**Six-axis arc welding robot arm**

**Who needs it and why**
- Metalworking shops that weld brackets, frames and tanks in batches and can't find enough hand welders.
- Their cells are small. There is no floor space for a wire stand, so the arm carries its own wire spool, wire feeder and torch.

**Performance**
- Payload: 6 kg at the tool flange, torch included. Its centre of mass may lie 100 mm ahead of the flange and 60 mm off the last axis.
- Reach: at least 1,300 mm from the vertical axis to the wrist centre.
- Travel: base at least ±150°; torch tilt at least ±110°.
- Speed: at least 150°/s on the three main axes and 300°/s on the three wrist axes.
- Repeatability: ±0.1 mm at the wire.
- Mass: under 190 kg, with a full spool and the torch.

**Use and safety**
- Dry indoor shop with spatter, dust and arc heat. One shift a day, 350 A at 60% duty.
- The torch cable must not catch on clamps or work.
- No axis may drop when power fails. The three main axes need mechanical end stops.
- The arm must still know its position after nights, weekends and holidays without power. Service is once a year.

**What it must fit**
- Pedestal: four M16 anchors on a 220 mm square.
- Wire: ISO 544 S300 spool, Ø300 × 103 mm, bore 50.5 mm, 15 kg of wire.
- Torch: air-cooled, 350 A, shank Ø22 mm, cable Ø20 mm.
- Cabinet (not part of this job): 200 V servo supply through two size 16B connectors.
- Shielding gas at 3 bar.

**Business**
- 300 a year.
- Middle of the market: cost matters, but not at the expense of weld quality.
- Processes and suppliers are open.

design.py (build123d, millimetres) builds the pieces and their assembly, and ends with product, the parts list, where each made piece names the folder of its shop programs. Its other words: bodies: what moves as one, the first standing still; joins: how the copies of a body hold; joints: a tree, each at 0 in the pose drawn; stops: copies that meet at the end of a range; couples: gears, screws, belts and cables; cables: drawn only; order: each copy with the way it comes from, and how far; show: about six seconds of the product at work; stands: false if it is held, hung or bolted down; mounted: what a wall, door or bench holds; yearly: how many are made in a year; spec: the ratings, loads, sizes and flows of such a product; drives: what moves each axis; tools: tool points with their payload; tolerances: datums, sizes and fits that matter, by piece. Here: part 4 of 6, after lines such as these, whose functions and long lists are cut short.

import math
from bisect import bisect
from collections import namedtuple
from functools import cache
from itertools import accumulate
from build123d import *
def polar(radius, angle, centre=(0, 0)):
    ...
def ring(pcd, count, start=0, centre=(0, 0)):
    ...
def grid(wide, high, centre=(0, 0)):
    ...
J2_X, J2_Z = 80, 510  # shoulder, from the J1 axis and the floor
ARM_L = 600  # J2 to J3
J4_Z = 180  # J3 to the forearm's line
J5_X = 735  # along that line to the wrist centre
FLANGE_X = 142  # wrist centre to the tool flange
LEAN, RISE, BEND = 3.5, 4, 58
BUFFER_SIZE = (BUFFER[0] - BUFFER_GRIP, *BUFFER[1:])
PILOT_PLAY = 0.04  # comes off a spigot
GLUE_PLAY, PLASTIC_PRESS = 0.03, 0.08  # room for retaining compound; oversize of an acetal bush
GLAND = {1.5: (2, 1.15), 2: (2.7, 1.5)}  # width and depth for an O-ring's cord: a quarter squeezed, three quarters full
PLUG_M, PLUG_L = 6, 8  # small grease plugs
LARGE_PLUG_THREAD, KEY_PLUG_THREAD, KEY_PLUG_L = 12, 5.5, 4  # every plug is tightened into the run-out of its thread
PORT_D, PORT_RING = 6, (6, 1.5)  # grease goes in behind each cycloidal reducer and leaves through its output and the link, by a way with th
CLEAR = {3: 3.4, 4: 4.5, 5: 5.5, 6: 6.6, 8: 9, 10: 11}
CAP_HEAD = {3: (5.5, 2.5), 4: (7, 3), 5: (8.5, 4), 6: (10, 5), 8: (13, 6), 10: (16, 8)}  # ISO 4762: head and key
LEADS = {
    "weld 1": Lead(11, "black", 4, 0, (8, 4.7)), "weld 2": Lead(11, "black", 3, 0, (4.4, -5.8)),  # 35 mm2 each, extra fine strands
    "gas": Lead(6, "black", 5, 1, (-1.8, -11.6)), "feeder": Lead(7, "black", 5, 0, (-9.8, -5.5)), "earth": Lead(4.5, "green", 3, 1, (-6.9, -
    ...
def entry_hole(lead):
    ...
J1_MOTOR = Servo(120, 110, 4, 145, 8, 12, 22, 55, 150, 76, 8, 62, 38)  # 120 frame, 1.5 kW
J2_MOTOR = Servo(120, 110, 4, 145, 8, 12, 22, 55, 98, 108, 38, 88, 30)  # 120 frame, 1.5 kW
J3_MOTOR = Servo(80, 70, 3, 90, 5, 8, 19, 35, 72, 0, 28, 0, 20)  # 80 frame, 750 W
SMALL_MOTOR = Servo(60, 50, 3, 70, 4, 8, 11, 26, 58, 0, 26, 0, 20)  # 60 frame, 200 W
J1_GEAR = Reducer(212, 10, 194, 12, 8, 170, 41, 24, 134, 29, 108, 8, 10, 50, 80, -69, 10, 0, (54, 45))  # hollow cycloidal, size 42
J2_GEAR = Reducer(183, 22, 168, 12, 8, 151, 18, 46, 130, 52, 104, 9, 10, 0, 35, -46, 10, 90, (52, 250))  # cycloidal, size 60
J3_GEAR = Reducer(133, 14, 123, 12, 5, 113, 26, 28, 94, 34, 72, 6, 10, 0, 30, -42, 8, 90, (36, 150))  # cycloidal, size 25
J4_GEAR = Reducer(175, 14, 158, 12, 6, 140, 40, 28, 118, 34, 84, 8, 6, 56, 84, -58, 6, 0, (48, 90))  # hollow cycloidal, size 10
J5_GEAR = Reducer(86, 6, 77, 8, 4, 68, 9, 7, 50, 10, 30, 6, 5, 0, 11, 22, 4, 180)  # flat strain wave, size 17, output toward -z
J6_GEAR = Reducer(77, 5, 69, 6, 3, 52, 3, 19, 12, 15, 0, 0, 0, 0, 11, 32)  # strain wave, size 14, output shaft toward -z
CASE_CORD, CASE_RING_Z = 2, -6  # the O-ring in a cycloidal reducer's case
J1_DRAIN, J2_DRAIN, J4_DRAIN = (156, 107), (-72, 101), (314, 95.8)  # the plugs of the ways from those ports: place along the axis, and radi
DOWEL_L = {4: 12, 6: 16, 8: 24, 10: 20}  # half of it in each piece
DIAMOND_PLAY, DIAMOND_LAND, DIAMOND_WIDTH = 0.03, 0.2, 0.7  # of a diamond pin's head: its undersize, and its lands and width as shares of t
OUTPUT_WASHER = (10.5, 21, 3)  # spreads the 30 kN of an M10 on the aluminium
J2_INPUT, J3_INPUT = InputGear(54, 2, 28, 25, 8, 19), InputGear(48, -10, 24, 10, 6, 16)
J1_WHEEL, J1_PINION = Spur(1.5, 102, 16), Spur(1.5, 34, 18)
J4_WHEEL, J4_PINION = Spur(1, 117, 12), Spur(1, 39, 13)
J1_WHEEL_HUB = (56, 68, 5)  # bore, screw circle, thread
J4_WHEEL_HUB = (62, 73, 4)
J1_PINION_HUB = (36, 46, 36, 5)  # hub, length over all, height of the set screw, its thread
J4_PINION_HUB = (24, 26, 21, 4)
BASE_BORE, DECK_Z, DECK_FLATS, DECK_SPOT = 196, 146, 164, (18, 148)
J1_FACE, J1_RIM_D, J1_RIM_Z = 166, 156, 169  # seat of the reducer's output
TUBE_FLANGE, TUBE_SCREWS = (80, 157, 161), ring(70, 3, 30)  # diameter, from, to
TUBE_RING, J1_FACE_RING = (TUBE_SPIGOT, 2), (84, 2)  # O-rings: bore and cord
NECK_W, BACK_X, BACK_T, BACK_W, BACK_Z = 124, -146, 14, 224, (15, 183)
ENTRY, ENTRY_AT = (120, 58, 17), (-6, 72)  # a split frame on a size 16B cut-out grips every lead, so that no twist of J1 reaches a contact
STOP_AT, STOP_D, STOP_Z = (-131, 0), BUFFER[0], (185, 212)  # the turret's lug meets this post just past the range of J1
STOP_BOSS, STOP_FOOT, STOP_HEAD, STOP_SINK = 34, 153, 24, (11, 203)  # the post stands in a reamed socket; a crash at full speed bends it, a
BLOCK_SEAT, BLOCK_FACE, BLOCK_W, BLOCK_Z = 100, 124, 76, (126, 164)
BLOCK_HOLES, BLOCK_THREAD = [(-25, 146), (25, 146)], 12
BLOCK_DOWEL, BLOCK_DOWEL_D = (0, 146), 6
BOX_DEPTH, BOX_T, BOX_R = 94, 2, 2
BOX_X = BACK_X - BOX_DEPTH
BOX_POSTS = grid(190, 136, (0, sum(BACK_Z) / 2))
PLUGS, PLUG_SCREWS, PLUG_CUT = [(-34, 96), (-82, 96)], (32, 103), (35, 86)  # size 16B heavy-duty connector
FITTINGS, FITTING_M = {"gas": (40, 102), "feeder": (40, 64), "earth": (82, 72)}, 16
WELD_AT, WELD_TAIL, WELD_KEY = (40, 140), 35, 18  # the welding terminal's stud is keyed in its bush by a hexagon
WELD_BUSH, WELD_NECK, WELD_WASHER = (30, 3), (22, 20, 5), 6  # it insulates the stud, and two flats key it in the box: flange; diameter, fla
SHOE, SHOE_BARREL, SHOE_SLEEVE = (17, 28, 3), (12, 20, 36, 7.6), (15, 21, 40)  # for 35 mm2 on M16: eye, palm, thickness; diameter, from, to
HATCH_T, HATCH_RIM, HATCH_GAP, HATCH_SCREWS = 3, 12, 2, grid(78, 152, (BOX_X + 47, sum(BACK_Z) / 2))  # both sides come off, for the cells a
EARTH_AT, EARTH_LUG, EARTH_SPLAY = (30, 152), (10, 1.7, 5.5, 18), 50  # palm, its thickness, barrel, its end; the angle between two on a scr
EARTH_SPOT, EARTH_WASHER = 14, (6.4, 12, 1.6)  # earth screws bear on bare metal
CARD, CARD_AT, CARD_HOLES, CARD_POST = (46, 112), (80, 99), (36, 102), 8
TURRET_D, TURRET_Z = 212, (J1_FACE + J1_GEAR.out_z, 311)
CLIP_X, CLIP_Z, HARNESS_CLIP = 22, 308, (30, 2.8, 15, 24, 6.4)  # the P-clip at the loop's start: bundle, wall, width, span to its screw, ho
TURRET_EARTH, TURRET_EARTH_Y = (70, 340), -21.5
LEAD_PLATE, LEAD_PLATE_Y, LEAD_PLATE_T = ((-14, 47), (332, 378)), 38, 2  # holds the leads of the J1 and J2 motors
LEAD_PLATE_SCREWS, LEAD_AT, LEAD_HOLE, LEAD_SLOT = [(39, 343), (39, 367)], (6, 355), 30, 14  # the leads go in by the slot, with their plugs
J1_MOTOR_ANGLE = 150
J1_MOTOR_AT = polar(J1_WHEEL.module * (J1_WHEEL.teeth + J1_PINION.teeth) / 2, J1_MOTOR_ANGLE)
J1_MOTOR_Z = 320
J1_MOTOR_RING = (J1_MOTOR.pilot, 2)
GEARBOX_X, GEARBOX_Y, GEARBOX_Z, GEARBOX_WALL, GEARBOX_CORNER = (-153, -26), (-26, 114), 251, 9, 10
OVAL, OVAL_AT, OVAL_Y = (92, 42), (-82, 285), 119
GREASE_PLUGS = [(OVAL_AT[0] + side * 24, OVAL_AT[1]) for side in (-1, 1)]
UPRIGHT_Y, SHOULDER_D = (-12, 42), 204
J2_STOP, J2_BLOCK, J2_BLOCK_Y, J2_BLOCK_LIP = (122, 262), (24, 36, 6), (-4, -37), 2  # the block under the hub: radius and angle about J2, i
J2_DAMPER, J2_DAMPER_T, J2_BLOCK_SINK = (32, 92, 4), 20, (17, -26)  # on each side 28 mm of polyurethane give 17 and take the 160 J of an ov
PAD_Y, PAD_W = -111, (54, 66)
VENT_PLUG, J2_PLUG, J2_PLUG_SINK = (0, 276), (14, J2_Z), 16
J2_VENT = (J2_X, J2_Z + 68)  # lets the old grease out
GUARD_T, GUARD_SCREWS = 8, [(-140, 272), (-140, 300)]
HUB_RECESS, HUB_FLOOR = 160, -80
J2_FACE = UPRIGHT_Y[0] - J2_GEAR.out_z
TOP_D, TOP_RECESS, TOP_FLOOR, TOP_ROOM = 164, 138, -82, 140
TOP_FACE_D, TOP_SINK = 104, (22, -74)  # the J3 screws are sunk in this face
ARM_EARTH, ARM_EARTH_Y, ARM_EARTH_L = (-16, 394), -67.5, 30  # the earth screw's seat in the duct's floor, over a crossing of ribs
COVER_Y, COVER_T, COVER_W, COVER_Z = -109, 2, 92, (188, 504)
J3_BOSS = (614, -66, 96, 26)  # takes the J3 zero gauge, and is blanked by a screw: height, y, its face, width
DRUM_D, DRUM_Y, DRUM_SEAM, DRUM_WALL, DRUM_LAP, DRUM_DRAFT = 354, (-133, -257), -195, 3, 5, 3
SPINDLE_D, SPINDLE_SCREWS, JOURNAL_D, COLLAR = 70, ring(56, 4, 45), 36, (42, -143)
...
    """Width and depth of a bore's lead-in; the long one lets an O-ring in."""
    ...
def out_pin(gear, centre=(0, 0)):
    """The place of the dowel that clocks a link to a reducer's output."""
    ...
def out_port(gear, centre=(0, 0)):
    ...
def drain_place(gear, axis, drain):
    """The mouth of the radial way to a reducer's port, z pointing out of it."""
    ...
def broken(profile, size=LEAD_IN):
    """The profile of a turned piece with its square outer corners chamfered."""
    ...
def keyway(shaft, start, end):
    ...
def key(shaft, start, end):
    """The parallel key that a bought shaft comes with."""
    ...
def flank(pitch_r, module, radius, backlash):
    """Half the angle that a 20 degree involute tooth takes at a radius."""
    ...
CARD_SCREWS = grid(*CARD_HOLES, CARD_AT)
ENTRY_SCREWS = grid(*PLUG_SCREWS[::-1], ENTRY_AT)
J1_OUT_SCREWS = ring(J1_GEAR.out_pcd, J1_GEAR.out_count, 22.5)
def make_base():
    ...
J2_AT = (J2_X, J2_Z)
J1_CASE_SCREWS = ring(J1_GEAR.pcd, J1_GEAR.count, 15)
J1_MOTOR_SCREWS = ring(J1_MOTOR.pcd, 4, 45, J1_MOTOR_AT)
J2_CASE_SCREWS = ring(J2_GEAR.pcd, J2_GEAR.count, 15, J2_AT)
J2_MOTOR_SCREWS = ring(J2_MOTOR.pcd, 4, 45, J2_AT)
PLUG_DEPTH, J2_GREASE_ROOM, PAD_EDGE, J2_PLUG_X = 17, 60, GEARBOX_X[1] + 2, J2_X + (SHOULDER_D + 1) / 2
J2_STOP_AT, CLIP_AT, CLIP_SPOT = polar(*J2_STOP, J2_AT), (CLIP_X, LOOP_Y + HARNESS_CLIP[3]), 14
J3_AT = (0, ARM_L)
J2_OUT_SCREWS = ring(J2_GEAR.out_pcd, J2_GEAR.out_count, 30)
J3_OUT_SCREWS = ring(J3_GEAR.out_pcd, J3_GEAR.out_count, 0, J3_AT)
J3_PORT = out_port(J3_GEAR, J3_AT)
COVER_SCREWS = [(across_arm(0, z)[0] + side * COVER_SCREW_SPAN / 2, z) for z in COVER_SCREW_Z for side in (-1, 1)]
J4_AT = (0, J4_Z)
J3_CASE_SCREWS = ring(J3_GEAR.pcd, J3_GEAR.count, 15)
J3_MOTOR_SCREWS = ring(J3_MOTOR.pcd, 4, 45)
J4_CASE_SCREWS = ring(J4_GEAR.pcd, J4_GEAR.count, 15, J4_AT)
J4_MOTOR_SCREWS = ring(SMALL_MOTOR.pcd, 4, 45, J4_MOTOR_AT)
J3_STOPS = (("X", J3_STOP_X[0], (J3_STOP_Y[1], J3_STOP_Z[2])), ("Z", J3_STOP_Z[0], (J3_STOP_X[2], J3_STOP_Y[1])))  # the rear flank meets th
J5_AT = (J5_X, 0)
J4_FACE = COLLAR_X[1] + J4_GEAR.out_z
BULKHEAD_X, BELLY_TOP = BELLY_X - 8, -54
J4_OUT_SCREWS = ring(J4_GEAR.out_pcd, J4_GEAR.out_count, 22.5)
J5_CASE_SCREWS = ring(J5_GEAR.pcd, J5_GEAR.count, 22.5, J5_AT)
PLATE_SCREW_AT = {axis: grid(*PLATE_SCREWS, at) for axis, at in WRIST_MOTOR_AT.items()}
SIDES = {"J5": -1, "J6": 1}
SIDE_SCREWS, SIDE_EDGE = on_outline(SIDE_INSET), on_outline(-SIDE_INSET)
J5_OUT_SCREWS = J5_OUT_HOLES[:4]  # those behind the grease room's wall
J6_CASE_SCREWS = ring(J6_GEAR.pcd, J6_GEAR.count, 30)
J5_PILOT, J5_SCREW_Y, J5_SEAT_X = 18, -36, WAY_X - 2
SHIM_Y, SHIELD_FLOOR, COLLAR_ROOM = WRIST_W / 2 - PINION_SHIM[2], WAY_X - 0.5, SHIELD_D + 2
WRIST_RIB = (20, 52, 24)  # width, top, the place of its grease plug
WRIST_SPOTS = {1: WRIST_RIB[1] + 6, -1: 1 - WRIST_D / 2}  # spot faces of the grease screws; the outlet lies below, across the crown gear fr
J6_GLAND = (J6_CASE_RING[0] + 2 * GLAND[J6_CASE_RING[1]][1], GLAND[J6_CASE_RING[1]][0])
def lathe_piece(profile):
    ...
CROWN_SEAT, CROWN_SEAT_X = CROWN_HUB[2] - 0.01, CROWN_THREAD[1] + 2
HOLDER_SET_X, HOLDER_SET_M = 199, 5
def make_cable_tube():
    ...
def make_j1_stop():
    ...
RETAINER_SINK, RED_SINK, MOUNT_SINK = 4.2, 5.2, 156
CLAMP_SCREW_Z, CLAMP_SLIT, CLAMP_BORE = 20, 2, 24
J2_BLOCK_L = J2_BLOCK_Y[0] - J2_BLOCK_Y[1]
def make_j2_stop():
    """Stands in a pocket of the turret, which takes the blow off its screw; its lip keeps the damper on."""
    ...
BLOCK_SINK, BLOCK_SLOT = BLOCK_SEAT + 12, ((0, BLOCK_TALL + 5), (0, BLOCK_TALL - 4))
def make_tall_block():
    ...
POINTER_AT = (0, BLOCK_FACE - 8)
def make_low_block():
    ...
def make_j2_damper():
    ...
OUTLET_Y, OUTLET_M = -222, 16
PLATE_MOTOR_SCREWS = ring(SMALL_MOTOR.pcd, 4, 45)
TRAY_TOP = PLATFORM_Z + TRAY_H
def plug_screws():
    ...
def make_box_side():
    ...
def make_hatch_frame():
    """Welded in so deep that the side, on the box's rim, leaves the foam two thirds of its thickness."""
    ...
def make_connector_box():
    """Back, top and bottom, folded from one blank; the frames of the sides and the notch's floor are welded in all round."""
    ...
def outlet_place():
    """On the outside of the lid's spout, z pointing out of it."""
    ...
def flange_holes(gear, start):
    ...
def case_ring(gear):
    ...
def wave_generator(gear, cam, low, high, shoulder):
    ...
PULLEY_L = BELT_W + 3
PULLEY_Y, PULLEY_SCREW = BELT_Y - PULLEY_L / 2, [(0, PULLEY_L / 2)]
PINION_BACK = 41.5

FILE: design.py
def make_j6_reducer_case():
    """Its outside is the trunnion for the fork's ball bearing."""
    gear, seat_z, (hollow, skirt) = J6_GEAR, FORK_BEARING_Y - WRIST_W / 2, J6_SKIRT
    with BuildPart() as case:
        turned(broken([(20.06, -gear.back), (hollow, -gear.back), (hollow, -skirt), (gear.body_d - 0.8, -skirt), (gear.body_d - PILOT_PLAY, 1 - skirt), (gear.body_d - PILOT_PLAY, 0), (gear.flange_d, 0), (gear.flange_d, gear.flange_t), (FORK_BEARING[0] + 4, gear.flange_t), (FORK_BEARING[0] + 4, seat_z), (FORK_BEARING[0], seat_z), (FORK_BEARING[0], gear.front),
                       (14.06, gear.front), (14.06, gear.front - 3), (40.1, gear.front - 3), (40.1, 3), (20.06, 3)]))
        flange_holes(gear, 30)
    return case.part


def make_j6_reducer_output():
    gear, shoulder = J6_GEAR, PINION_BACK - WRIST_W / 2
    with BuildPart() as output:
        turned(broken([(0, -gear.out_z), (gear.out_d - GLUE_PLAY, -gear.out_z), (gear.out_d - GLUE_PLAY, shoulder), (20, shoulder), (20, 3.1), (40, 3.1), (40, gear.front - 3.1), (36, gear.front - 3.1), (36, 7), (0, 7)]))
        key(gear.out_d, 1 - gear.out_z, shoulder - 1)
    return output.part


def make_j6_reducer_input():
    return wave_generator(J6_GEAR, 35.8, 9, J6_GEAR.front - 3.1, PULLEY_Y - WRIST_W / 2)


# ---- Bought: bevel pair, apex at the origin and axis z
def bevel_gear(teeth, mate, bore, back, fixing):
    cone, m = math.atan2(teeth, mate), BEVEL_MODULE
    far = m * math.hypot(teeth, mate) / 2
    near, virtual = far - BEVEL_FACE, far * math.tan(cone)

    def spot(length, height):
        """Diameter and height of a point over the pitch cone."""
        rise = height * length / far
        return 2 * (length * math.sin(cone) + rise * math.cos(cone)), length * math.cos(cone) - rise * math.sin(cone)

    def gap(length):
        corners = []
        for side in (-1, 1):
            for height in (-1.25 * m, -0.6 * m, 0, 0.6 * m, 1.2 * m)[::side]:
                angle = side * (math.pi * m / 2 / virtual - flank(virtual, m, virtual + height, BEVEL_BACKLASH / 2))
                d, z = spot(length, (virtual + height) * math.cos(angle) - virtual)
                corners.append((d / 2, (virtual + height) * math.sin(angle) * length / far, z))
        return Wire.make_polygon(corners)

    toe, heel = spot(near, -2.2 * m), spot(far, -2.2 * m)
    space = Solid.make_loft([gap(near - 1), gap(far + 1)], ruled=True)
    with BuildPart() as gear:
        turned([(bore, toe[1]), toe, spot(near, m), spot(far, m), heel, *back(heel)])
        fixing()
    return gear.part - [space.rotate(Axis.Z, 360 * (k + 0.5) / teeth) for k in range(teeth)]


def make_bevel_pinion():
    bore = J6_GEAR.out_d
    return bevel_gear(*BEVEL_TEETH, bore, lambda heel: [(heel[0], PINION_BACK), (bore, PINION_BACK)], lambda: keyway(bore, 0, PINION_BACK))


CROWN_SET_X = 39.5  # two set screws lock it against the torque


def make_crown_gear():
    hub, end, seat_d, floor = CROWN_HUB
    back = lambda heel: [(hub, heel[1]), (hub, end - 1), (65.5, end - 1), (65.5, end), (seat_d, end), (seat_d, CROWN_THREAD[1]), CROWN_THREAD, (CROWN_THREAD[0], floor - 0.5), (J6_BORE, floor - 0.5), (J6_BORE, SHIELD_RING_X - 2)]
    return bevel_gear(*BEVEL_TEETH[::-1], J6_BORE + 2 * lead_in(True)[0], back, lambda: holes(4, -hub, hub, "Y", [(0, CROWN_SET_X)]))


# ---- Bought: belts and pulleys
PULLEY_R = PULLEY_TEETH * BELT_PITCH / (2 * math.pi)


@cache
def make_pulley():
    """One flange: inboard on the motor and outboard on the reducer, so that the belt slides on and is still guided both ways."""
    tip = PULLEY_R - 0.4
    with BuildSketch() as teeth:
        Circle(tip)
        with PolarLocations(tip, PULLEY_TEETH, 6):
            Polygon((0.3, 1.1), (-1.3, 0.6), (-1.3, -0.6), (0.3, -1.1), align=None, mode=CUT)
    with BuildPart() as pulley:
        slab(teeth.sketch, 1, PULLEY_L)
        disc(32, 0, 1)
        holes(SMALL_MOTOR.shaft, 0, PULLEY_L)
        holes(3, 0, -PULLEY_R, "X", PULLEY_SCREW)
        keyway(SMALL_MOTOR.shaft, 0, PULLEY_L)
    return pulley.part


def belt(axis):
    """Round the pulleys at the origin and at x = C."""
    centres, half_turn = BELT_C[axis], math.pi * PULLEY_R

    def spot(s, height):
        side = 1 if s < centres + half_turn else -1
        s -= (centres + half_turn) * (side < 0)
        if s < centres:
            return centres * (side < 0) + side * s, side * (PULLEY_R + height)
        return polar(PULLEY_R + height, side * 90 - math.degrees((s - centres) / PULLEY_R), (centres * (side > 0), 0))

    tooth = ((-0.85, -0.38), (-0.45, -1.5), (0.45, -1.5), (0.85, -0.38))
    inside = [spot((k * BELT_PITCH + along) % (BELT_TEETH[axis] * BELT_PITCH), height) for k in range(BELT_TEETH[axis]) for along, height in tooth]
    with BuildPart() as loop:
        slab(slot((0, 0), (centres, 0), 2 * PULLEY_R + 1.6), -BELT_W / 2, BELT_W / 2)
        slab(outline(inside), -BELT_W, BELT_W, mode=CUT)
    return loop.part


# ---- Bought: bearings, seals and fasteners
@cache
def bearing_ring(size, inner):
    """The inner ring carries the rolling parts, drawn as a ridge in the outer ring's race."""
    bore, outside, wide = size
    middle, mid, gap = (bore + outside) / 2, wide / 2, (outside - bore) / 7
    race = lambda d, more: [(d, mid - wide / 4 - more), (middle + gap + 2 + 2 * more, mid), (d, mid + wide / 4 + more)]
    if inner:
        return lathe_piece(broken([(bore, 0), (middle - gap, 0), *race(middle - gap, 0), (middle - gap, wide), (bore, wide)], 0.3))
    return lathe_piece(broken([(outside, 0), (middle + gap, 0), (middle + gap, mid - wide / 8), (middle + gap + 2.1, mid), (middle + gap, mid + wide / 8), (middle + gap, wide), (outside, wide)], 0.3))


def shaft_seal(size):
    """DIN 3760 type A, its open side toward +z."""
    shaft, outside, wide = size
    return lathe_piece([(outside - 1, 0), (outside, 0.7), (outside, wide), (outside - 4, wide), (outside - 4, 2), (shaft + 5, 2), (shaft + 5, wide - 0.5), (shaft + 3, wide - 0.5), (shaft, wide - 2.2), (shaft + 3, 2), (shaft + 3, 0)])


def o_ring(size):
    bore, cord = size
    with BuildPart() as seal:
        Torus((bore + cord) / 2, cord / 2)
    return seal.part


def hexagon(across):
    return outline(ring(across / math.cos(math.radians(30)), 6))


@cache
def cap_screw(m, length):
    head, socket = CAP_HEAD[m]
    with BuildPart() as screw:
        turned([(0, -length), (m - 0.8, -length), (m, 0.4 - length), (m, 0), (head, 0), (head, 0.9 * m), (head - 0.2 * m, m), (0, m)])
        slab(hexagon(socket), m, 0.45 * m, mode=CUT)
    return screw.part


def make_hatch_screw():
    """ISO 7380, M4 x 8."""
    with BuildPart() as screw:
        turned([(0, -8), (3.2, -8), (4, -7.6), (4, 0), (7.6, 0), (7.6, 0.6), (4, 2.2, 2), (0, 2.2)])
        slab(hexagon(2.5), 2.2, 0.9, mode=CUT)
    return screw.part


@cache
def set_screw(m, length):
    with BuildPart() as screw:
        turned([(0, -length), (m - 1.2, -length), (m, 0.6 - length), (m, 0), (0, 0)])
        slab(hexagon(m / 2), 0, -0.39 * length, mode=CUT)
    return screw.part


@cache
def nut(m, across, high):
    with BuildPart() as piece:
        slab(hexagon(across), 0, high)
        holes(m, 0, high)
    return piece.part


def make_plug_nut():
    with BuildPart() as piece:
        add(nut(4, 7, 3.2))
        turned([(4, 3.2), (6.6, 3.2), (6.6, 4.5), (5.6, 5), (4, 5)])  # holds the nylon ring
    return piece.part


def dowel(d, length):
    return lathe_piece(broken([(0, 0), (d, 0), (d, length), (0, length)], d / 10))


def diamond_pin(d, length):
    """A dowel whose head is relieved along x, and bears on two lands."""
    head, lead, land = d - DIAMOND_PLAY, d / 10, DIAMOND_LAND * d / 2
    with BuildPart() as pin:
        turned([(0, 0), (d - 2 * lead, 0), (d, lead), (d, length / 2), (head, length / 2), (head, length - lead), (head - 2 * lead, length), (0, length)])
        for side in (-1, 1):
            slab(outline([(side * u, v) for u, v in ((land, -d / 2), (DIAMOND_WIDTH * d / 2, 0), (land, d / 2), (d, d / 2), (d, -d / 2))]), length / 2, length, mode=CUT)
    return pin.part


def standoff(m, across, length, stud):
    with BuildPart() as post:
        slab(hexagon(across), 0, length)
        disc(m, 0, -stud)
        holes(m, length, length - min(2.5 * m, length - 1))
    return post.part


# ---- Bought: connectors
SOCKET_H, HOOD_H, INSERTS, FITTING_TAIL = 29, 76, (20, 14), 12


def plug_base(insert):
    """Bulkhead housing, size 16B, with its locking levers and an insert so deep."""
    with BuildPart() as housing:
        slab(oblong(43, 117, 4), 0, 4)
        slab(oblong(43, 93, 5), 4, SOCKET_H)
        slab(oblong(34, 84, 2), 0, -insert)
        holes(CLEAR[4], 0, 4, at=grid(*PLUG_SCREWS))
        for side in (-1, 1):
            slab(oblong(20, 7, 3, (0, side * 50)), 12, SOCKET_H + 16)
    return housing.part


def plug_hood(cable_d):
    with BuildPart() as hood:
        slab(outline([(-46.5, SOCKET_H), (46.5, SOCKET_H), (45, SOCKET_H + 52, 40), (34, SOCKET_H + HOOD_H, 6), (-34, SOCKET_H + HOOD_H, 6), (-45, SOCKET_H + 52, 40)]), -21.5, 21.5, "X")
        slab(hexagon(30), SOCKET_H + HOOD_H, SOCKET_H + HOOD_H + 7)
        turned(broken([(0, SOCKET_H + HOOD_H), (cable_d + 7, SOCKET_H + HOOD_H), (cable_d + 7, SOCKET_H + HOOD_H + 30), (cable_d, SOCKET_H + HOOD_H + 30), (cable_d, SOCKET_H + HOOD_H + 20), (0, SOCKET_H + HOOD_H + 20)], 1))
    return hood.part


def fitting(m, body, length, bore, tail=FITTING_TAIL):
    """A panel fitting: thread toward -z, hexagon and body outside."""
    with BuildPart() as piece:
        slab(hexagon(m + 7), 0, 6)
        turned(broken([(0, -tail), (m, -tail), (m, 1), (body, 1), (body, length), (0, length)], 0.3))
        holes(bore, -tail, length)
    return piece.part


def make_weld_terminal():
    with BuildPart() as stud:
        add(fitting(FITTING_M, 19, 20, 10, WELD_TAIL + WELD_BUSH[1]))
        slab(hexagon(WELD_KEY), 0, 0.5 - WELD_BUSH[1])
        disc(10, -WELD_TAIL - WELD_BUSH[1], 0)
    return stud.part


def make_terminal_bush():
    (d, thick), (neck, across, length) = WELD_BUSH, WELD_NECK
    with BuildPart() as bush:
        disc(d, 0, thick)
        slab(flatted(neck, across), 0, -length)
        slab(hexagon(WELD_KEY + 0.1), thick, 0.3, mode=CUT)
        holes(FITTING_M + 0.2, -length, thick)
    return bush.part


def make_terminal_washer():
    d, bore, neck, recess = WELD_BUSH[0], FITTING_M + 0.2, WELD_NECK[0] + 0.2, WELD_NECK[2] - BOX_T + 0.5
    return lathe_piece([(neck, 0), (d, 0), (d, WELD_WASHER), (bore, WELD_WASHER), (bore, recess), (neck, recess)])


def make_cable_shoe():
    """Its barrel is set off, so that two lie back to back."""
    (eye, palm, thick), (d, start, end, rise) = SHOE, SHOE_BARREL
    with BuildPart() as shoe:
        disc(palm, 0, thick)
        slab(outline([(0, 0), (start + 1, 0), (start + 1, rise), (start - 1, rise), (start - 1, thick), (0, thick)]), -d / 2 + 1, d / 2 - 1, "Y")
        disc(d, start, end, "X", [(0, rise)])
        holes(d - 3.5, start + 4, end, "X", [(0, rise)])
        holes(eye, 0, thick)
    return shoe.part


def make_shoe_sleeve():
    (d, start, end), (barrel, _, _, rise) = SHOE_SLEEVE, SHOE_BARREL
    with BuildPart() as sleeve:
        disc(d, start, end, "X", [(0, rise)])
        holes(barrel - 0.3, start, end, "X", [(0, rise)])
    return sleeve.part


def make_entry_frame():
    """The halves and their slit rubber inserts are drawn as one"""
    wide, high, thick = ENTRY
    with BuildPart() as frame:
        slab(oblong(wide, high, 4, ENTRY_AT), BACK_X, BACK_X - thick, "X")
        holes(CLEAR[5], BACK_X, BACK_X - thick, "X", ENTRY_SCREWS)
        for lead in LEADS.values():
            holes(lead.d, BACK_X, BACK_X - thick, "X", [entry_hole(lead)])
    return frame.part


def make_splitter():
    """A potted case; the feeder bracket's screws hold its ears."""
    low, (wide, thick) = PLATFORM_Z + TRAY_T, SPLITTER_EARS
    with BuildPart() as splitter:
        slab(between(SPLITTER_X, SPLITTER_Y, 3), low, low + SPLITTER_H)
        slab(slot(*TRAY_SCREWS, wide), low, low + thick)
        holes(CLEAR[6], low, low + thick, at=TRAY_SCREWS)
    return splitter.part


def make_wire_outlet():
    with BuildPart() as outlet:
        add(fitting(OUTLET_M, 18, 22, 6))
        turned(broken([(6, 22), (11, 22), (11, 44), (6, 44)]))
    return outlet.part


def make_conduit_grommet():
    """A divisible flange whose rib locks in the conduit's last groove; its sleeve lines the hole."""
    (barrel, length, flange), wall = GROMMET, SIDE_WALL_Y - CHEEK_Y
    with BuildPart() as grommet:
        slab(slot(*GROMMET_SCREWS, 12), 0, flange)
        disc(barrel, 0, length)
        disc(GROMMET_HOLE - 0.2, 0, -wall - 1)
        turned([(0, -wall - 1), (GROMMET_HOLE - 2, -wall - 1), (CONDUIT_D - 5, flange), (CONDUIT_D, flange), (CONDUIT_D, length), (0, length)], mode=CUT)
        holes(CLEAR[4], 0, flange, at=GROMMET_SCREWS)
    return grommet.part


def make_grommet(bore, t):
    lip = LEAD_HOLE + 3
    return lathe_piece([(bore, -t - 2), (LEAD_HOLE, -t - 2), (lip, -t), (LEAD_HOLE, -t), (LEAD_HOLE, 0), (lip + 3, 0), (lip + 3, 2), (bore, 2)])


def make_earth_lug():
    palm, thick, barrel, end = EARTH_LUG
    with BuildPart() as lug:
        disc(palm, 0, thick)
        slab(outline([(0, -palm / 2), (palm / 2, -palm / 2), (end - 7, -1.5), (end - 7, 1.5), (palm / 2, palm / 2), (0, palm / 2)]), 0, thick)
        disc(barrel, end - 8, end, "X", [(0, barrel / 2 + 0.1)])
        holes(3.8, end - 7, end, "X", [(0, barrel / 2 + 0.1)])
        holes(6.4, 0, thick)
    return lug.part


# ---- Bought: welding gear
FEEDER_Z, FEEDER_PILOT = TRAY_TOP + INSULATOR_T, (40, 7)
FEED_ROLLS, FEED_ARMS, FEEDER_DISC, FEEDER_PLATE = (-12, 50), (-42, 80), ((8, J4_Z + 6), 140), (-20, -10)
FEEDER_MOTOR_SCREWS = ring(68, 4, 180, FEEDER_DISC[0])[:3]
FEED_PIVOTS, FEEDER_STUDS = [(sum(FEED_ROLLS) / 2 + side * 12, J4_Z + 22) for side in (-1, 1)], [(-26, J4_Z - 46), (sum(FEED_ROLLS) / 2, J4_Z - 20)]
ROLL_Z, KNOB_Y, KNOB_Z = J4_Z - 17.6, 2, J4_Z + 56
SOCKET_M, SOCKET_X = 16, (89, 108, 142)  # the torch socket: its thread's end, its shoulder, its mouth
SOCKET_SEAT, FEEDER_BACK = SOCKET_X[1] - 2 * SHOE[2], -36  # its shoulder clamps the two shoes of the welding leads on the frame


def make_feeder_frame():
    """Four-roll drive plate with its foot, rocker arms and wire guides."""
    with BuildPart() as frame:
        slab(outline([(-62, FEEDER_Z), (54, FEEDER_Z), (54, FEEDER_Z + 22), (96, FEEDER_Z + 34, 10), (96, J4_Z + 34, 10), (-62, J4_Z + 34, 14)]), *FEEDER_PLATE, "Y")
        slab(between((-62, 54), (FEEDER_PLATE[0], FEEDER_FOOT_Y), 4), FEEDER_Z, FEEDER_Z + 14)
        holes(6, FEEDER_Z, FEEDER_Z + 12, at=FEEDER_SCREWS)
        for roll, post, pivot in zip(FEED_ROLLS, FEED_ARMS, FEED_PIVOTS):
            slab(slot(pivot, (post, J4_Z + 26), 18), FEEDER_PLATE[1], 12, "Y")
            disc(28, FEEDER_PLATE[1], 9, "Y", [(roll, J4_Z + 14.6)])
            slab(oblong(22, 24, 4, (post + math.copysign(4, post), J4_Z)), FEEDER_PLATE[1], 11, "Y")
            disc(8, J4_Z, KNOB_Z + 14, at=[(post, KNOB_Y)])
            disc(11, J4_Z, KNOB_Z, at=[(post, KNOB_Y)])  # sleeve of the pressure spring
            disc(9.9, FEEDER_PLATE[1], FEEDER_PLATE[1] + 30, "Y", [(roll, ROLL_Z)])
        disc(16, FEEDER_PLATE[1], 6, "Y", [(sum(FEED_ROLLS) / 2, J4_Z - 40)])
        slab(outline([(-62, FEEDER_Z + 13), (-20, FEEDER_Z + 13), (-20, FEEDER_Z + 18), (-55, FEEDER_Z + 18, 18), (-55, J4_Z - 12), (-62, J4_Z - 12)]), FEEDER_PLATE[1], 2, "Y")  # rim
        slab(oblong(16, 14, 3, (sum(FEED_ROLLS) / 2, J4_Z)), FEEDER_PLATE[1], 8, "Y")  # middle guide
        for face, places in ((12, FEED_PIVOTS), (8, [(sum(FEED_ROLLS) / 2, J4_Z)]), (FEEDER_PLATE[1], FEEDER_STUDS)):  # its own screws
            disc(CAP_HEAD[5][0], face, face + 4, "Y", places)
            for at in places:
                slab(hexagon(CAP_HEAD[5][1]).moved(Pos(*at)), face + 4, face + 1.5, "Y", mode=CUT)
        disc(5, FEED_ARMS[0], -126, "X", [(2, J4_Z + 40)])  # release lever
        disc(24, SOCKET_X[0] - 5, SOCKET_SEAT, "X", [J4_AT])
        holes(SOCKET_M, SOCKET_X[0] - 1, SOCKET_SEAT, "X", [J4_AT])
        holes(6, -70, 100, "X", [J4_AT])
        holes(5, FEEDER_PLATE[0], FEEDER_PLATE[1] - 1, "Y", FEEDER_MOTOR_SCREWS)
        holes(FEEDER_PILOT[0], FEEDER_PLATE[0], FEEDER_PLATE[0] + FEEDER_PILOT[1], "Y", [FEEDER_DISC[0]])
    return frame.part


def make_feeder_motor():
    """Printed-armature motor with its gearing and tachometer."""
    at, d = FEEDER_DISC
    near, far = FEEDER_PLATE[0], FEEDER_BACK
    with BuildPart() as motor:
        turned([(0, near), (d - 14, near), (d - 14, near - 4), (d, near - 4), (d, near - 8), (d - 12, near - 8), (d - 14, far + 2, 3), (44, far + 2), (42, far), (0, far)], "Y", [at])
        disc(FEEDER_PILOT[0], near, near + FEEDER_PILOT[1], "Y", [at])
        holes(13, far - 1, far + 7, "Y", ring(68, 4, 0, at))
        holes(CLEAR[5], far, near, "Y", FEEDER_MOTOR_SCREWS)
        holes(8, far - 1, far + 7, "Y", ring(72, 4, 45, at))
        holes(16, far, far + 4, "Y", [at])
    return motor.part


def p_clip(bundle, wall, wide, span, hole):
    """A P-clip on its screw's axis, the bundle along x; band and rubber are drawn as one"""
    eye = [(-span, bundle / 2 + wall)]
    with BuildPart() as clamp:
        slab(between((-wide / 2, wide / 2), (-span, wide / 2)), 0, 2)
        disc(bundle + 2 * wall, -wide / 2, wide / 2, "X", eye)
        holes(bundle, -wide, wide, "X", eye)
        holes(hole, 0, 2)
    return clamp.part


def make_elbow_buffer():
    d, length, m, stud = J3_BUFFER
    return lathe_piece([(0, -stud), (m - 1, -stud), (m, 0.5 - stud), (m, 0), (d, 0), (d, length, 1), (0, length)])


def washer(bore, d, thickness):
    return lathe_piece([(bore, 0), (d, 0), (d, thickness), (bore, thickness)])


def make_feeder_bush():
    bore, shank, collar, thick = BUSH
    return lathe_piece([(bore, -TRAY_T + 0.2), (shank, -TRAY_T + 0.2), (shank, 0), (collar, 0), (collar, thick), (bore, thick)])


def make_feed_roll():
    return lathe_piece(broken([(10, 0), (34, 0), (34, 18), (16, 18), (16, 24), (30, 24), (30, 38), (0, 38), (0, 31), (10, 31)], 1))


def make_pressure_knob():
    return lathe_piece(broken([(8, 0), (19, 0), (19, 30), (0, 30), (0, 20), (8, 20)], 1))


def make_torch_socket():
    with BuildPart() as socket:
        end, shoulder, mouth = SOCKET_X
        turned(broken([(6, end), (SOCKET_M, end), (SOCKET_M, shoulder), (22, shoulder), (22, mouth), (6, mouth)]))
        slab(hexagon(36), shoulder, mouth - 14)
        holes(6, end, mouth)
    return socket.part


def make_spool():
    """Flanges, core and 15 kg of wire."""
    d, bore, wide = SPOOL
    with BuildPart() as spool:
        turned([(bore, 0), (d, 0), (d, 4), (d - 24, 4), (d - 24, wide - 4), (d, wide - 4), (d, wide), (bore, wide)])
        holes(DRIVE_HOLE, 0, 12, at=[DRIVE_PIN])
    return spool.part


def make_torch_body():
    start, end = TORCH_X
    with BuildPart() as body:
        turned(broken([(8, SWIVEL_X[0]), (TORCH_SHANK - 1, SWIVEL_X[0]), (TORCH_SHANK - 1, SWIVEL_X[1]), (TORCH_SHANK - PILOT_PLAY, SWIVEL_X[1] + 1), (TORCH_SHANK - PILOT_PLAY, HOLDER[3]), (25, HOLDER[3]), (25, HOLDER[3] + 6), (20, HOLDER[3] + 6), (20, start), (TORCH_D, start), (TORCH_D, end - 9), (TORCH_D - 3, end - 9),
                       (TORCH_D - 3, end - 5), (TORCH_D, end - 5), (TORCH_D, end), (CLAMP_BORE, end), (CLAMP_BORE, end + CLAMP_L), (NECK_D, end + CLAMP_L), (NECK_D, end), (8, end)]))
        slab(between((-10, 10), (8, 30), 4), start + 4, start + 44)  # gas and current block
        for side in (-1, 1):  # flats for the set screws
            slab(between((-TORCH_SHANK, TORCH_SHANK), (side * TORCH_FLAT, side * TORCH_SHANK)), HOLDER_SET_X - 4, HOLDER_SET_X + 4, mode=CUT)
        wide, deep = TORCH_KEY
        slab(between((TORCH_SHANK / 2 - 2, TORCH_SHANK / 2 + deep - 0.2), (-wide / 2, wide / 2)), HOLDER[3] - 30, HOLDER[3] - 6)
        slab(between((-NECK_KEY / 2, NECK_KEY / 2), (0, CLAMP_BORE)), end, end + CLAMP_L, mode=CUT)  # the collet's slit takes the neck's key
    return body.part


def torch_end():
    """Where the neck runs straight again, z along it."""
    return Pos(0, -NECK_R, NECK_BEND_X) * Rot(NECK_ANGLE, 0, 0) * Pos(0, NECK_R, 0)


def make_torch_neck():
    with BuildPart() as neck:
        turned([(8, TORCH_X[1]), (NECK_D, TORCH_X[1]), (NECK_D, NECK_BEND_X), (8, NECK_BEND_X)])
        slab(between((-NECK_KEY / 2, NECK_KEY / 2), (NECK_D / 2 - 1, NECK_D / 2 + 2)), TORCH_X[1] + 1, TORCH_X[1] + 9)
        with BuildSketch(Plane.XY.offset(NECK_BEND_X)):
            Circle(NECK_D / 2)
            Circle(4, mode=CUT)
        revolve(axis=Axis((0, -NECK_R, NECK_BEND_X), (1, 0, 0)), revolution_arc=NECK_ANGLE)
        add(lathe_piece([(8, 0), (NECK_D, 0), (NECK_D, NECK_L / 2), (12, NECK_L / 2), (12, NECK_L - 24), (8, NECK_L - 24)]).moved(torch_end()))
    return neck.part


def make_gas_nozzle():
    return lathe_piece([(12, NECK_L / 2), (NECK_D, NECK_L / 2), (NECK_D, NECK_L - 1), (NECK_D - 1, NECK_L), (15, NECK_L), (15, NECK_L - 26), (12, NECK_L - 26)])


def make_contact_tip():
    return lathe_piece([(1.3, NECK_L - 34), (8, NECK_L - 34), (8, NECK_L + TIP_L - 5), (4, NECK_L + TIP_L), (1.3, NECK_L + TIP_L)])


BASE = Location()
SHOULDER = Pos(J2_X, 0, J2_Z)
ARM = SHOULDER * Rot(0, -LEAN, 0)
ELBOW = ARM * Pos(0, 0, ARM_L) * Rot(0, LEAN - RISE, 0)
FOREARM = ELBOW * Pos(0, 0, J4_Z)
WRIST = FOREARM * Pos(J5_X, 0, 0) * Rot(0, BEND, 0)
ALONG_X = facing("X", 0)
DRUM = ARM * facing("Y", 0, -1)
TORCH = WRIST * ALONG_X
SHELL = ARM * facing("Y", DRUM_Y[0]) * Rot(0, 0, 180)
LID = ARM * facing("Y", DRUM_Y[1], -1)
OUTLET = LID * outlet_place()
BACK_PLANE = lambda at: facing("X", BOX_X, -1, at)

EARTH_SEATS = [facing("X", BACK_X, -1, EARTH_AT) * Rot(0, 0, 90), facing("Y", TURRET_EARTH_Y - EARTH_WASHER[2], -1, TURRET_EARTH) * Rot(0, 0, 180 - EARTH_SPLAY), ARM * facing("Y", ARM_EARTH_Y, -1, ARM_EARTH) * Rot(0, 0, -90)]
EARTH_LUGS = [place * Pos(0, 0, k * EARTH_LUG[1]) * Rot(0, 0, k * EARTH_SPLAY) for place in EARTH_SEATS for k in (0, 1)][:-1]
WELD_STUD = lambda depth: facing("X", BOX_X + BOX_T + WELD_WASHER + depth, 1, WELD_AT)
SHOES = [place * Rot(flip, 0, 0) for place in (WELD_STUD(8 + SHOE[2]) * Rot(0, 0, -130), FOREARM * facing("X", SOCKET_X[1] - SHOE[2]) * Rot(0, 0, -90)) for flip in (180, 0)]
HATCHES = lambda depth, thick: [facing("Y", y, -1) for y in (depth + thick - BACK_W / 2, BACK_W / 2 - depth)]
CARD_PLACE = facing("X", BACK_X - CARD_POST, -1, CARD_AT)

J1_UNIT = facing("Z", TURRET_Z[0], -1)
J1_SERVO = facing("Z", J1_MOTOR_Z, -1, J1_MOTOR_AT)
J1_WHEEL_Z = TURRET_Z[0] - J1_GEAR.in_z
J1_PINION_PLACE = Pos(*J1_MOTOR_AT, J1_WHEEL_Z - 1) * Rot(0, 0, J1_MOTOR_ANGLE + 180)
J2_UNIT = facing("Y", UPRIGHT_Y[0], -1, J2_AT)
J2_SERVO = facing("Y", UPRIGHT_Y[1], -1, J2_AT) * Rot(0, 0, 180)
J3_UNIT = ELBOW * facing("Y", ELBOW_Y[0], -1)
J3_SERVO = ELBOW * facing("Y", J3_MOTOR_Y, -1)
J4_UNIT = FOREARM * facing("X", COLLAR_X[1])
J4_SERVO = ELBOW * facing("X", CASE_X, 1, J4_MOTOR_AT) * Rot(0, 0, -90)
J4_MESH = Rot(0, 0, J4_MOTOR_ANGLE)
J4_WHEEL_PLACE = FOREARM * facing("X", COLLAR_X[1] + J4_GEAR.in_z - J4_WHEEL.face) * J4_MESH
J4_PINION_PLACE = ELBOW * facing("X", COLLAR_X[1] + J4_GEAR.in_z + 1, 1, J4_MOTOR_AT) * J4_MESH * Rot(180, 0, 0)
J5_UNIT = FOREARM * facing("Y", -J5_SEAT, -1, J5_AT)
J6_UNIT = WRIST * facing("Y", WRIST_W / 2)
BELT_TILT = {axis: math.degrees(math.asin(-WRIST_MOTOR_Z / c)) for axis, c in BELT_C.items()}
on_belt = lambda axis, at, y: FOREARM * facing("Y", SIDES[axis] * y, SIDES[axis], at) * Rot(0, 0, -SIDES[axis] * BELT_TILT[axis])
WRIST_SERVO = {axis: FOREARM * facing("Y", side * SIDE_SEAT, side, WRIST_MOTOR_AT[axis]) * Rot(0, 0, 180 * (side > 0)) for axis, side in SIDES.items()}
SMALL_SERVOS = [J4_SERVO, WRIST_SERVO["J5"], WRIST_SERVO["J6"]]
SMALL_ROTORS = [ELBOW * facing("X", CASE_X, 1, J4_MOTOR_AT) * J4_MESH, *(on_belt(axis, WRIST_MOTOR_AT[axis], SIDE_SEAT) for axis in SIDES)]
PULLEYS = [place for axis in SIDES for place in (on_belt(axis, WRIST_MOTOR_AT[axis], PULLEY_Y), on_belt(axis, J5_AT, PULLEY_Y + PULLEY_L) * Rot(180, 0, 0))]
CAP = FOREARM * facing("Y", 0, 1, J5_AT)
CLIP_PLACE = facing("Z", CLIP_Z + SPINDLE_WASHER[2], 1, CLIP_AT)
LEAD_CLIP_PLACE = ELBOW * facing("Y", SIDE_WALL_Y, 1, LEAD_CLIP_AT) * Rot(0, 0, -90)
J2_STOP_PLACE = facing("Y", J2_BLOCK_Y[0], -1, J2_STOP_AT) * Rot(0, 0, J2_STOP[1])
J3_BUFFERS = [ELBOW * facing(axis, face, -1, at) for axis, face, at in J3_STOPS]
TRUNKS = {name: ELBOW * facing("X", SPLITTER_X[1], 1, at) for name, (_, at) in TRUNK_PLUGS.items()}
GROMMET_PLACE = ELBOW * facing("Y", CHEEK_Y, -1, GROMMET_AT)
BEVEL_PINION = WRIST * facing("Y", 0)
CROWN = TORCH * Rot(0, 0, 180 / BEVEL_TEETH[1])
ROLL_PLACES = [ELBOW * facing("Y", FEEDER_PLATE[1] + 0.2, 1, (x, ROLL_Z)) for x in FEED_ROLLS]


def heads(frame, axis, height, way, at):
    """Places for screws whose heads bear on a face and point that way along the axis."""
    return [frame * facing(axis, height, way, place) for place in at]


def in_gland(size, place):
    """An O-ring under the face at a place."""
    return size, place * Pos(0, 0, -GLAND[size[1]][1] / 2)


# Each O-ring: size and place. With the lip seals they shut the five grease rooms
O_RINGS = {
    **{f"{axis} case O-ring": (case_ring(gear), place * Pos(0, 0, CASE_RING_Z)) for axis, gear, place in (("J1", J1_GEAR, J1_UNIT), ("J2", J2_GEAR, J2_UNIT), ("J3", J3_GEAR, J3_UNIT), ("J4", J4_GEAR, J4_UNIT))},
    "Tube O-ring": in_gland(TUBE_RING, facing("Z", TUBE_FLANGE[1])),
    "J1 face O-ring": in_gland(J1_FACE_RING, facing("Z", J1_FACE)),
    "J1 motor O-ring": in_gland(J1_MOTOR_RING, facing("Z", J1_MOTOR_Z, 1, J1_MOTOR_AT)),
    "J4 motor O-ring": in_gland(J4_MOTOR_RING, ELBOW * facing("X", CASE_X, -1, J4_MOTOR_AT)),
    "J4 face O-ring": in_gland(J4_FACE_RING, FOREARM * facing("X", J4_FACE, -1)),
    "Shield O-ring": (SHIELD_RING, TORCH * Pos(0, 0, SHIELD_RING_X)),
    "J6 case O-ring": (J6_CASE_RING, WRIST * facing("Y", SHIM_Y - J6_GLAND[1] / 2)),
}
PORT_RINGS = [in_gland(PORT_RING, place)[1] for place in (facing("Z", J1_FACE, 1, out_port(J1_GEAR)), *heads(ARM, "Y", J2_FACE, 1, [out_port(J2_GEAR)]), *heads(ARM, "Y", J3_FACE, 1, [J3_PORT]), *heads(FOREARM, "X", J4_FACE, -1, [out_port(J4_GEAR)]))]
# Each dowel: its size, the places on the joint face, and the piece that it is pressed into
DOWELS = {
    "Block dowel": (BLOCK_DOWEL_D, [facing("Y", side * BLOCK_SEAT, side, BLOCK_DOWEL) for side in (-1, 1)], "Base"),
    "J1 dowel": (J1_GEAR.pin, heads(BASE, "Z", J1_FACE, -1, [out_pin(J1_GEAR)]), "J1 reducer output"),
    "J2 dowel": (J2_GEAR.pin, heads(ARM, "Y", J2_FACE, -1, [out_pin(J2_GEAR)]), "J2 reducer output"),
    "J3 dowel": (J3_GEAR.pin, heads(ARM, "Y", J3_FACE, -1, [out_pin(J3_GEAR, J3_AT)]), "J3 reducer output"),
    "J4 dowel": (J4_GEAR.pin, heads(FOREARM, "X", J4_FACE, 1, [out_pin(J4_GEAR)]), "J4 reducer output"),
    "J5 dowel": (J5_GEAR.pin, heads(WRIST, "Y", -WRIST_W / 2, 1, [out_pin(J5_GEAR)]), "J5 reducer output"),
    "Holder dowel": (4, heads(WRIST, "X", MOUNT_STEPS[-1][1], -1, [HOLDER_DOWEL]), "Torch holder"),
}
# A reducer's pilot centres its link, so the dowel beside it is a diamond pin, relieved along the radius at this angle
DIAMONDS = {f"J{k} dowel": gear.pin_angle for k, gear in enumerate((J1_GEAR, J2_GEAR, J3_GEAR, J4_GEAR, J5_GEAR), 1)}
# Each set of socket screws: thread, length and places. All go in with thread locker, the plugs with a locking thread sealant
SCREWS = {
    "Tube screw": (4, 10, heads(BASE, "Z", TUBE_FLANGE[2], 1, TUBE_SCREWS)),
    "J1 output screw": (10, 35, heads(BASE, "Z", DECK_SPOT[1], -1, J1_OUT_SCREWS)),
    "J1 case screw": (8, 25, heads(BASE, "Z", TURRET_Z[0] - J1_GEAR.flange_t, -1, J1_CASE_SCREWS)),
    "J1 wheel screw": (5, 25, heads(BASE, "Z", J1_WHEEL_Z + J1_WHEEL.face, 1, ring(J1_WHEEL_HUB[1], 6))),
    "J1 motor screw": (8, 25, heads(BASE, "Z", J1_MOTOR_Z + J1_MOTOR.flange, 1, J1_MOTOR_SCREWS)),
    "Stop screw": (6, 60, heads(BASE, "Z", STOP_SINK[1], 1, [STOP_AT])),
    "Block screw": (8, 22, [place for side in (-1, 1) for place in heads(BASE, "Y", side * BLOCK_SINK, side, BLOCK_HOLES)]),
    "Box screw": (6, 12, heads(BASE, "X", BOX_X, -1, BOX_POSTS)),
    "Plug screw": (4, 12, heads(BASE, "X", BOX_X - 4, -1, plug_screws())),
    "Earth screw": (6, 12, [lug * Pos(0, 0, EARTH_LUG[1]) for lug in (EARTH_LUGS[1], EARTH_LUGS[3], EARTH_LUGS[4])]),
    "Entry screw": (5, 25, heads(BASE, "X", BACK_X - ENTRY[2], -1, ENTRY_SCREWS)),
    "Card screw": (3, 6, heads(BASE, "X", BACK_X - CARD_POST - 1.6, -1, CARD_SCREWS)),
    "Guard screw": (8, 20, heads(BASE, "Y", GEARBOX_Y[0] - GUARD_T, -1, GUARD_SCREWS)),
    "Lead plate screw": (5, 10, heads(BASE, "Y", LEAD_PLATE_Y + LEAD_PLATE_T, 1, LEAD_PLATE_SCREWS)),
    "Clip screw": (6, 12, heads(CLIP_PLACE, "Z", 2, 1, CENTRE)),
    "Lead clip screw": (5, 25, heads(ELBOW, "Y", CHEEK_Y, -1, [LEAD_CLIP_AT])),
    "J2 stop screw": (10, 40, heads(BASE, "Y", J2_BLOCK_SINK[1], -1, [J2_STOP_AT])),
    "J2 case screw": (8, 35, heads(BASE, "Y", UPRIGHT_Y[0] - J2_GEAR.flange_t, -1, J2_CASE_SCREWS)),
    "J2 motor screw": (8, 25, heads(BASE, "Y", UPRIGHT_Y[1] + J2_MOTOR.flange, 1, J2_MOTOR_SCREWS)),
    "J2 output screw": (10, 35, heads(ARM, "Y", HUB_FLOOR - OUTPUT_WASHER[2], -1, J2_OUT_SCREWS)),
    "Arm cover screw": (4, 8, heads(ARM, "Y", COVER_Y - COVER_T, -1, COVER_SCREWS)),
    "Spindle screw": (6, 65, heads(ARM, "Y", DRUM_Y[0] - SPINDLE_WASHER[2], -1, SPINDLE_SCREWS)),
    "Shell screw": (4, 8, heads(ARM, "Y", DRUM_Y[0] - DRUM_WALL - SHELL_WASHER[2], -1, SHELL_SCREWS)),
    "Drive pin screw": (4, 8, heads(DRUM, "Z", -SPOOL_Y, 1, [DRIVE_PIN])),
    "J3 output screw": (10, 30, heads(ARM, "Y", TOP_SINK[1] - OUTPUT_WASHER[2], -1, J3_OUT_SCREWS)),
    "J2 draw bolt": (J2_INPUT.m, 40, heads(J2_UNIT, "Z", J2_INPUT.head, 1, CENTRE)),
    "J3 draw bolt": (J3_INPUT.m, 35, heads(J3_UNIT, "Z", J3_INPUT.head, 1, CENTRE)),
    "Conduit screw": (4, 10, heads(GROMMET_PLACE, "Z", GROMMET[2], 1, GROMMET_SCREWS)),
    "J3 case screw": (5, 25, heads(ELBOW, "Y", ELBOW_Y[0] - J3_GEAR.flange_t, -1, J3_CASE_SCREWS)),
    "J3 motor screw": (5, 18, heads(ELBOW, "Y", J3_MOTOR_Y + J3_MOTOR.flange, 1, J3_MOTOR_SCREWS)),
    "J4 case screw": (6, 30, heads(ELBOW, "X", COLLAR_X[1] + J4_GEAR.flange_t + BAND_LIP, 1, J4_CASE_SCREWS)),
    "J4 wheel screw": (4, 20, heads(J4_WHEEL_PLACE, "Z", 0, -1, ring(J4_WHEEL_HUB[1], 6))),
    "J4 motor screw": (4, 14, heads(ELBOW, "X", CASE_X - SMALL_MOTOR.flange, -1, J4_MOTOR_SCREWS)),
    "Bracket screw": (6, 16, heads(ELBOW, "Z", PLATFORM_Z + TRAY_T + SPLITTER_EARS[1], 1, TRAY_SCREWS)),
    "Feeder screw": (6, 18, heads(ELBOW, "Z", TRAY_TOP - TRAY_T - BUSH[3], -1, FEEDER_SCREWS)),
    "Feeder motor screw": (5, 16, heads(ELBOW, "Y", FEEDER_BACK + 7, -1, FEEDER_MOTOR_SCREWS)),
    "J4 output screw": (6, 25, heads(FOREARM, "X", ROOT_WALL, 1, J4_OUT_SCREWS)),
    "Comb screw": (5, 12, heads(FOREARM, "X", ROOT_WALL + COMB_POST + COMB_T, 1, COMB_POSTS)),
    "Bulkhead screw": (4, 8, heads(FOREARM, "X", BULKHEAD_X + BULKHEAD_T, 1, BULKHEAD_SCREWS)),
    "Wrist motor screw": (4, 12, [place for axis in SIDES for place in heads(WRIST_SERVO[axis], "Z", -SMALL_MOTOR.flange, -1, PLATE_MOTOR_SCREWS)]),
    "Motor plate screw": (4, 10, [place for axis, side in SIDES.items() for place in heads(FOREARM, "Y", side * (SIDE_SEAT + MOTOR_PLATE[2]), side, PLATE_SCREW_AT[axis])]),
    "J5 case screw": (4, 14, heads(FOREARM, "Y", -J5_SEAT - J5_GEAR.flange_t, -1, J5_CASE_SCREWS)),
    "Side cover screw": (4, 14, [place for side in (-1, 1) for place in heads(FOREARM, "Y", side * SIDE_SCREW_Y, side, SIDE_SCREWS)]),
    "J5 output screw": (5, 16, heads(WRIST, "Y", J5_SCREW_Y, 1, J5_OUT_SCREWS)),
    "Cap screw": (4, 12, heads(CAP, "Z", CAP_FLANGE[2], 1, CAP_SCREWS)),
    "J6 case screw": (3, 10, heads(WRIST, "Y", WRIST_W / 2 + J6_GEAR.flange_t, 1, J6_CASE_SCREWS)),
    "Retainer screw": (4, 10, heads(WRIST, "X", NOSE_X[1] + RETAINER_T - RETAINER_SINK, 1, RETAINER_SCREWS)),
    "Wrist grease screw": (5, 6, [place for side, spot_face in WRIST_SPOTS.items() for place in heads(WRIST, "Z", spot_face, side, [(WRIST_RIB[2], 0)])]),
    "Flange screw": (5, 8, heads(WRIST, "X", FLANGE_X - RED_SINK, 1, RED_SCREWS)),
    "Mount screw": (4, 20, heads(WRIST, "X", MOUNT_SINK, 1, MOUNT_SCREWS)),
    "Holder screw": (4, 16, heads(WRIST, "X", HOLDER[1], 1, HOLDER_SCREWS)),
    "Clamp screw": (5, 22, heads(TORCH * Pos(0, 0, TORCH_X[1]), "X", CLAMP_W / 2 - 5, 1, [(CLAMP_SCREW_Z, CLAMP_L / 2)])),
}
SIDE_HEADS = [place for side in (-1, 1) for place in heads(BASE, "Y", side * BACK_W / 2, side, HATCH_SCREWS)]
SET_SCREWS = {
    "Blanking screw": (8, 10, heads(ARM, "X", J3_BOSS[2], 1, [(J3_BOSS[1], J3_BOSS[0])])),
    "Key way plug": (PLUG_M, KEY_PLUG_L, heads(WRIST, "Y", PINION_FLOOR, 1, J5_OUT_SCREWS)),
    "J1 pinion screw": (5, 6, heads(J1_PINION_PLACE, "Y", J1_MOTOR.shaft / 2 + 6, 1, [(0, J1_PINION_HUB[2])])),
    "J4 pinion screw": (4, 6, heads(J4_PINION_PLACE, "Y", SMALL_MOTOR.shaft / 2 + 6, 1, [(0, J4_PINION_HUB[2])])),
    "Grease plug": (8, 10, heads(BASE, "Y", OVAL_Y - 0.5, 1, GREASE_PLUGS) + heads(BASE, "Y", PAD_Y + 0.5, -1, [VENT_PLUG]) + heads(BASE, "X", J2_PLUG_X - (J2_PLUG_SINK - 8) / 2, 1, [J2_PLUG])),
    "Small grease plug": (PLUG_M, PLUG_L, heads(BASE, "Y", UPRIGHT_Y[1], 1, [J2_VENT]) + heads(ELBOW, "Y", ELBOW_Y[1], 1, J3_PLUGS) + heads(ELBOW, "Y", LOBE_Y - 0.5, 1, [LOBE_PLUG]) + heads(ELBOW, "X", CASE_X, -1, [J4_VENT])),
    "Drain plug": (PLUG_M, PLUG_L, [drain_place(J1_GEAR, "Z", J1_DRAIN), ARM * drain_place(J2_GEAR, "Y", J2_DRAIN), ARM * facing("Y", TOP_FLOOR, -1, J3_PORT), FOREARM * drain_place(J4_GEAR, "X", J4_DRAIN)]),
    "Pulley screw": (3, 6, [place for pulley in PULLEYS for place in heads(pulley, "X", -SMALL_MOTOR.shaft / 2 - 6, -1, PULLEY_SCREW)]),
    "Crown screw": (4, 5, [place for side in (-1, 1) for place in heads(CROWN, "Y", side * (CROWN_SEAT / 2 + 5), side, [(0, CROWN_SET_X)])]),
    "Torch screw": (HOLDER_SET_M, 5, [place for side in (-1, 1) for place in heads(TORCH, "Y", side * (TORCH_FLAT + 5), side, [(0, HOLDER_SET_X)])]),
}


def screws(name):
    m, length, places = SCREWS.get(name) or SET_SCREWS[name]
    return copies((cap_screw if name in SCREWS else set_screw)(m, length), places)


def dowels(name):
    d, places, _ = DOWELS[name]
    return copies((diamond_pin if name in DIAMONDS else dowel)(d, DOWEL_L[d]), [place * Pos(0, 0, -DOWEL_L[d] / 2) * Rot(0, 0, DIAMONDS.get(name, 0)) for place in places])


def sealing(name):
    size, place = O_RINGS[name]
    return place * o_ring(size)


def copies(piece, places):
    return [piece.moved(place) for place in places]


if __name__ == "__main__":
    assembly = Compound(children=[
        BASE * make_base(),  # Base-1
        BASE * make_cable_tube(),  # Cable tube-1
        Pos(*STOP_AT) * make_j1_stop(),  # J1 stop-1
        Pos(*STOP_AT, STOP_Z[0]) * washer(*BUFFER_SIZE),  # Stop buffer-1
        J2_STOP_PLACE * make_j2_stop(),  # J2 stop-1
        J2_STOP_PLACE * Pos(0, 0, J2_BLOCK_L - J2_BLOCK_LIP - J2_DAMPER_T) * make_j2_damper(),  # J2 damper-1
        *copies(make_elbow_buffer(), J3_BUFFERS),  # Elbow buffer
        Rot(0, 0, 180) * make_tall_block(),  # Tall block-1
        BASE * make_low_block(),  # Low block-1
        Pos(*POINTER_AT, BLOCK_Z[1] - 10) * dowel(10, 40),  # Zero pin-1
        BASE * make_connector_box(),  # Connector box-1
        *copies(make_box_side(), HATCHES(0, BOX_T)),  # Box side
        *copies(make_hatch_frame(), HATCHES(BOX_T + HATCH_GAP, HATCH_T)),  # Hatch frame
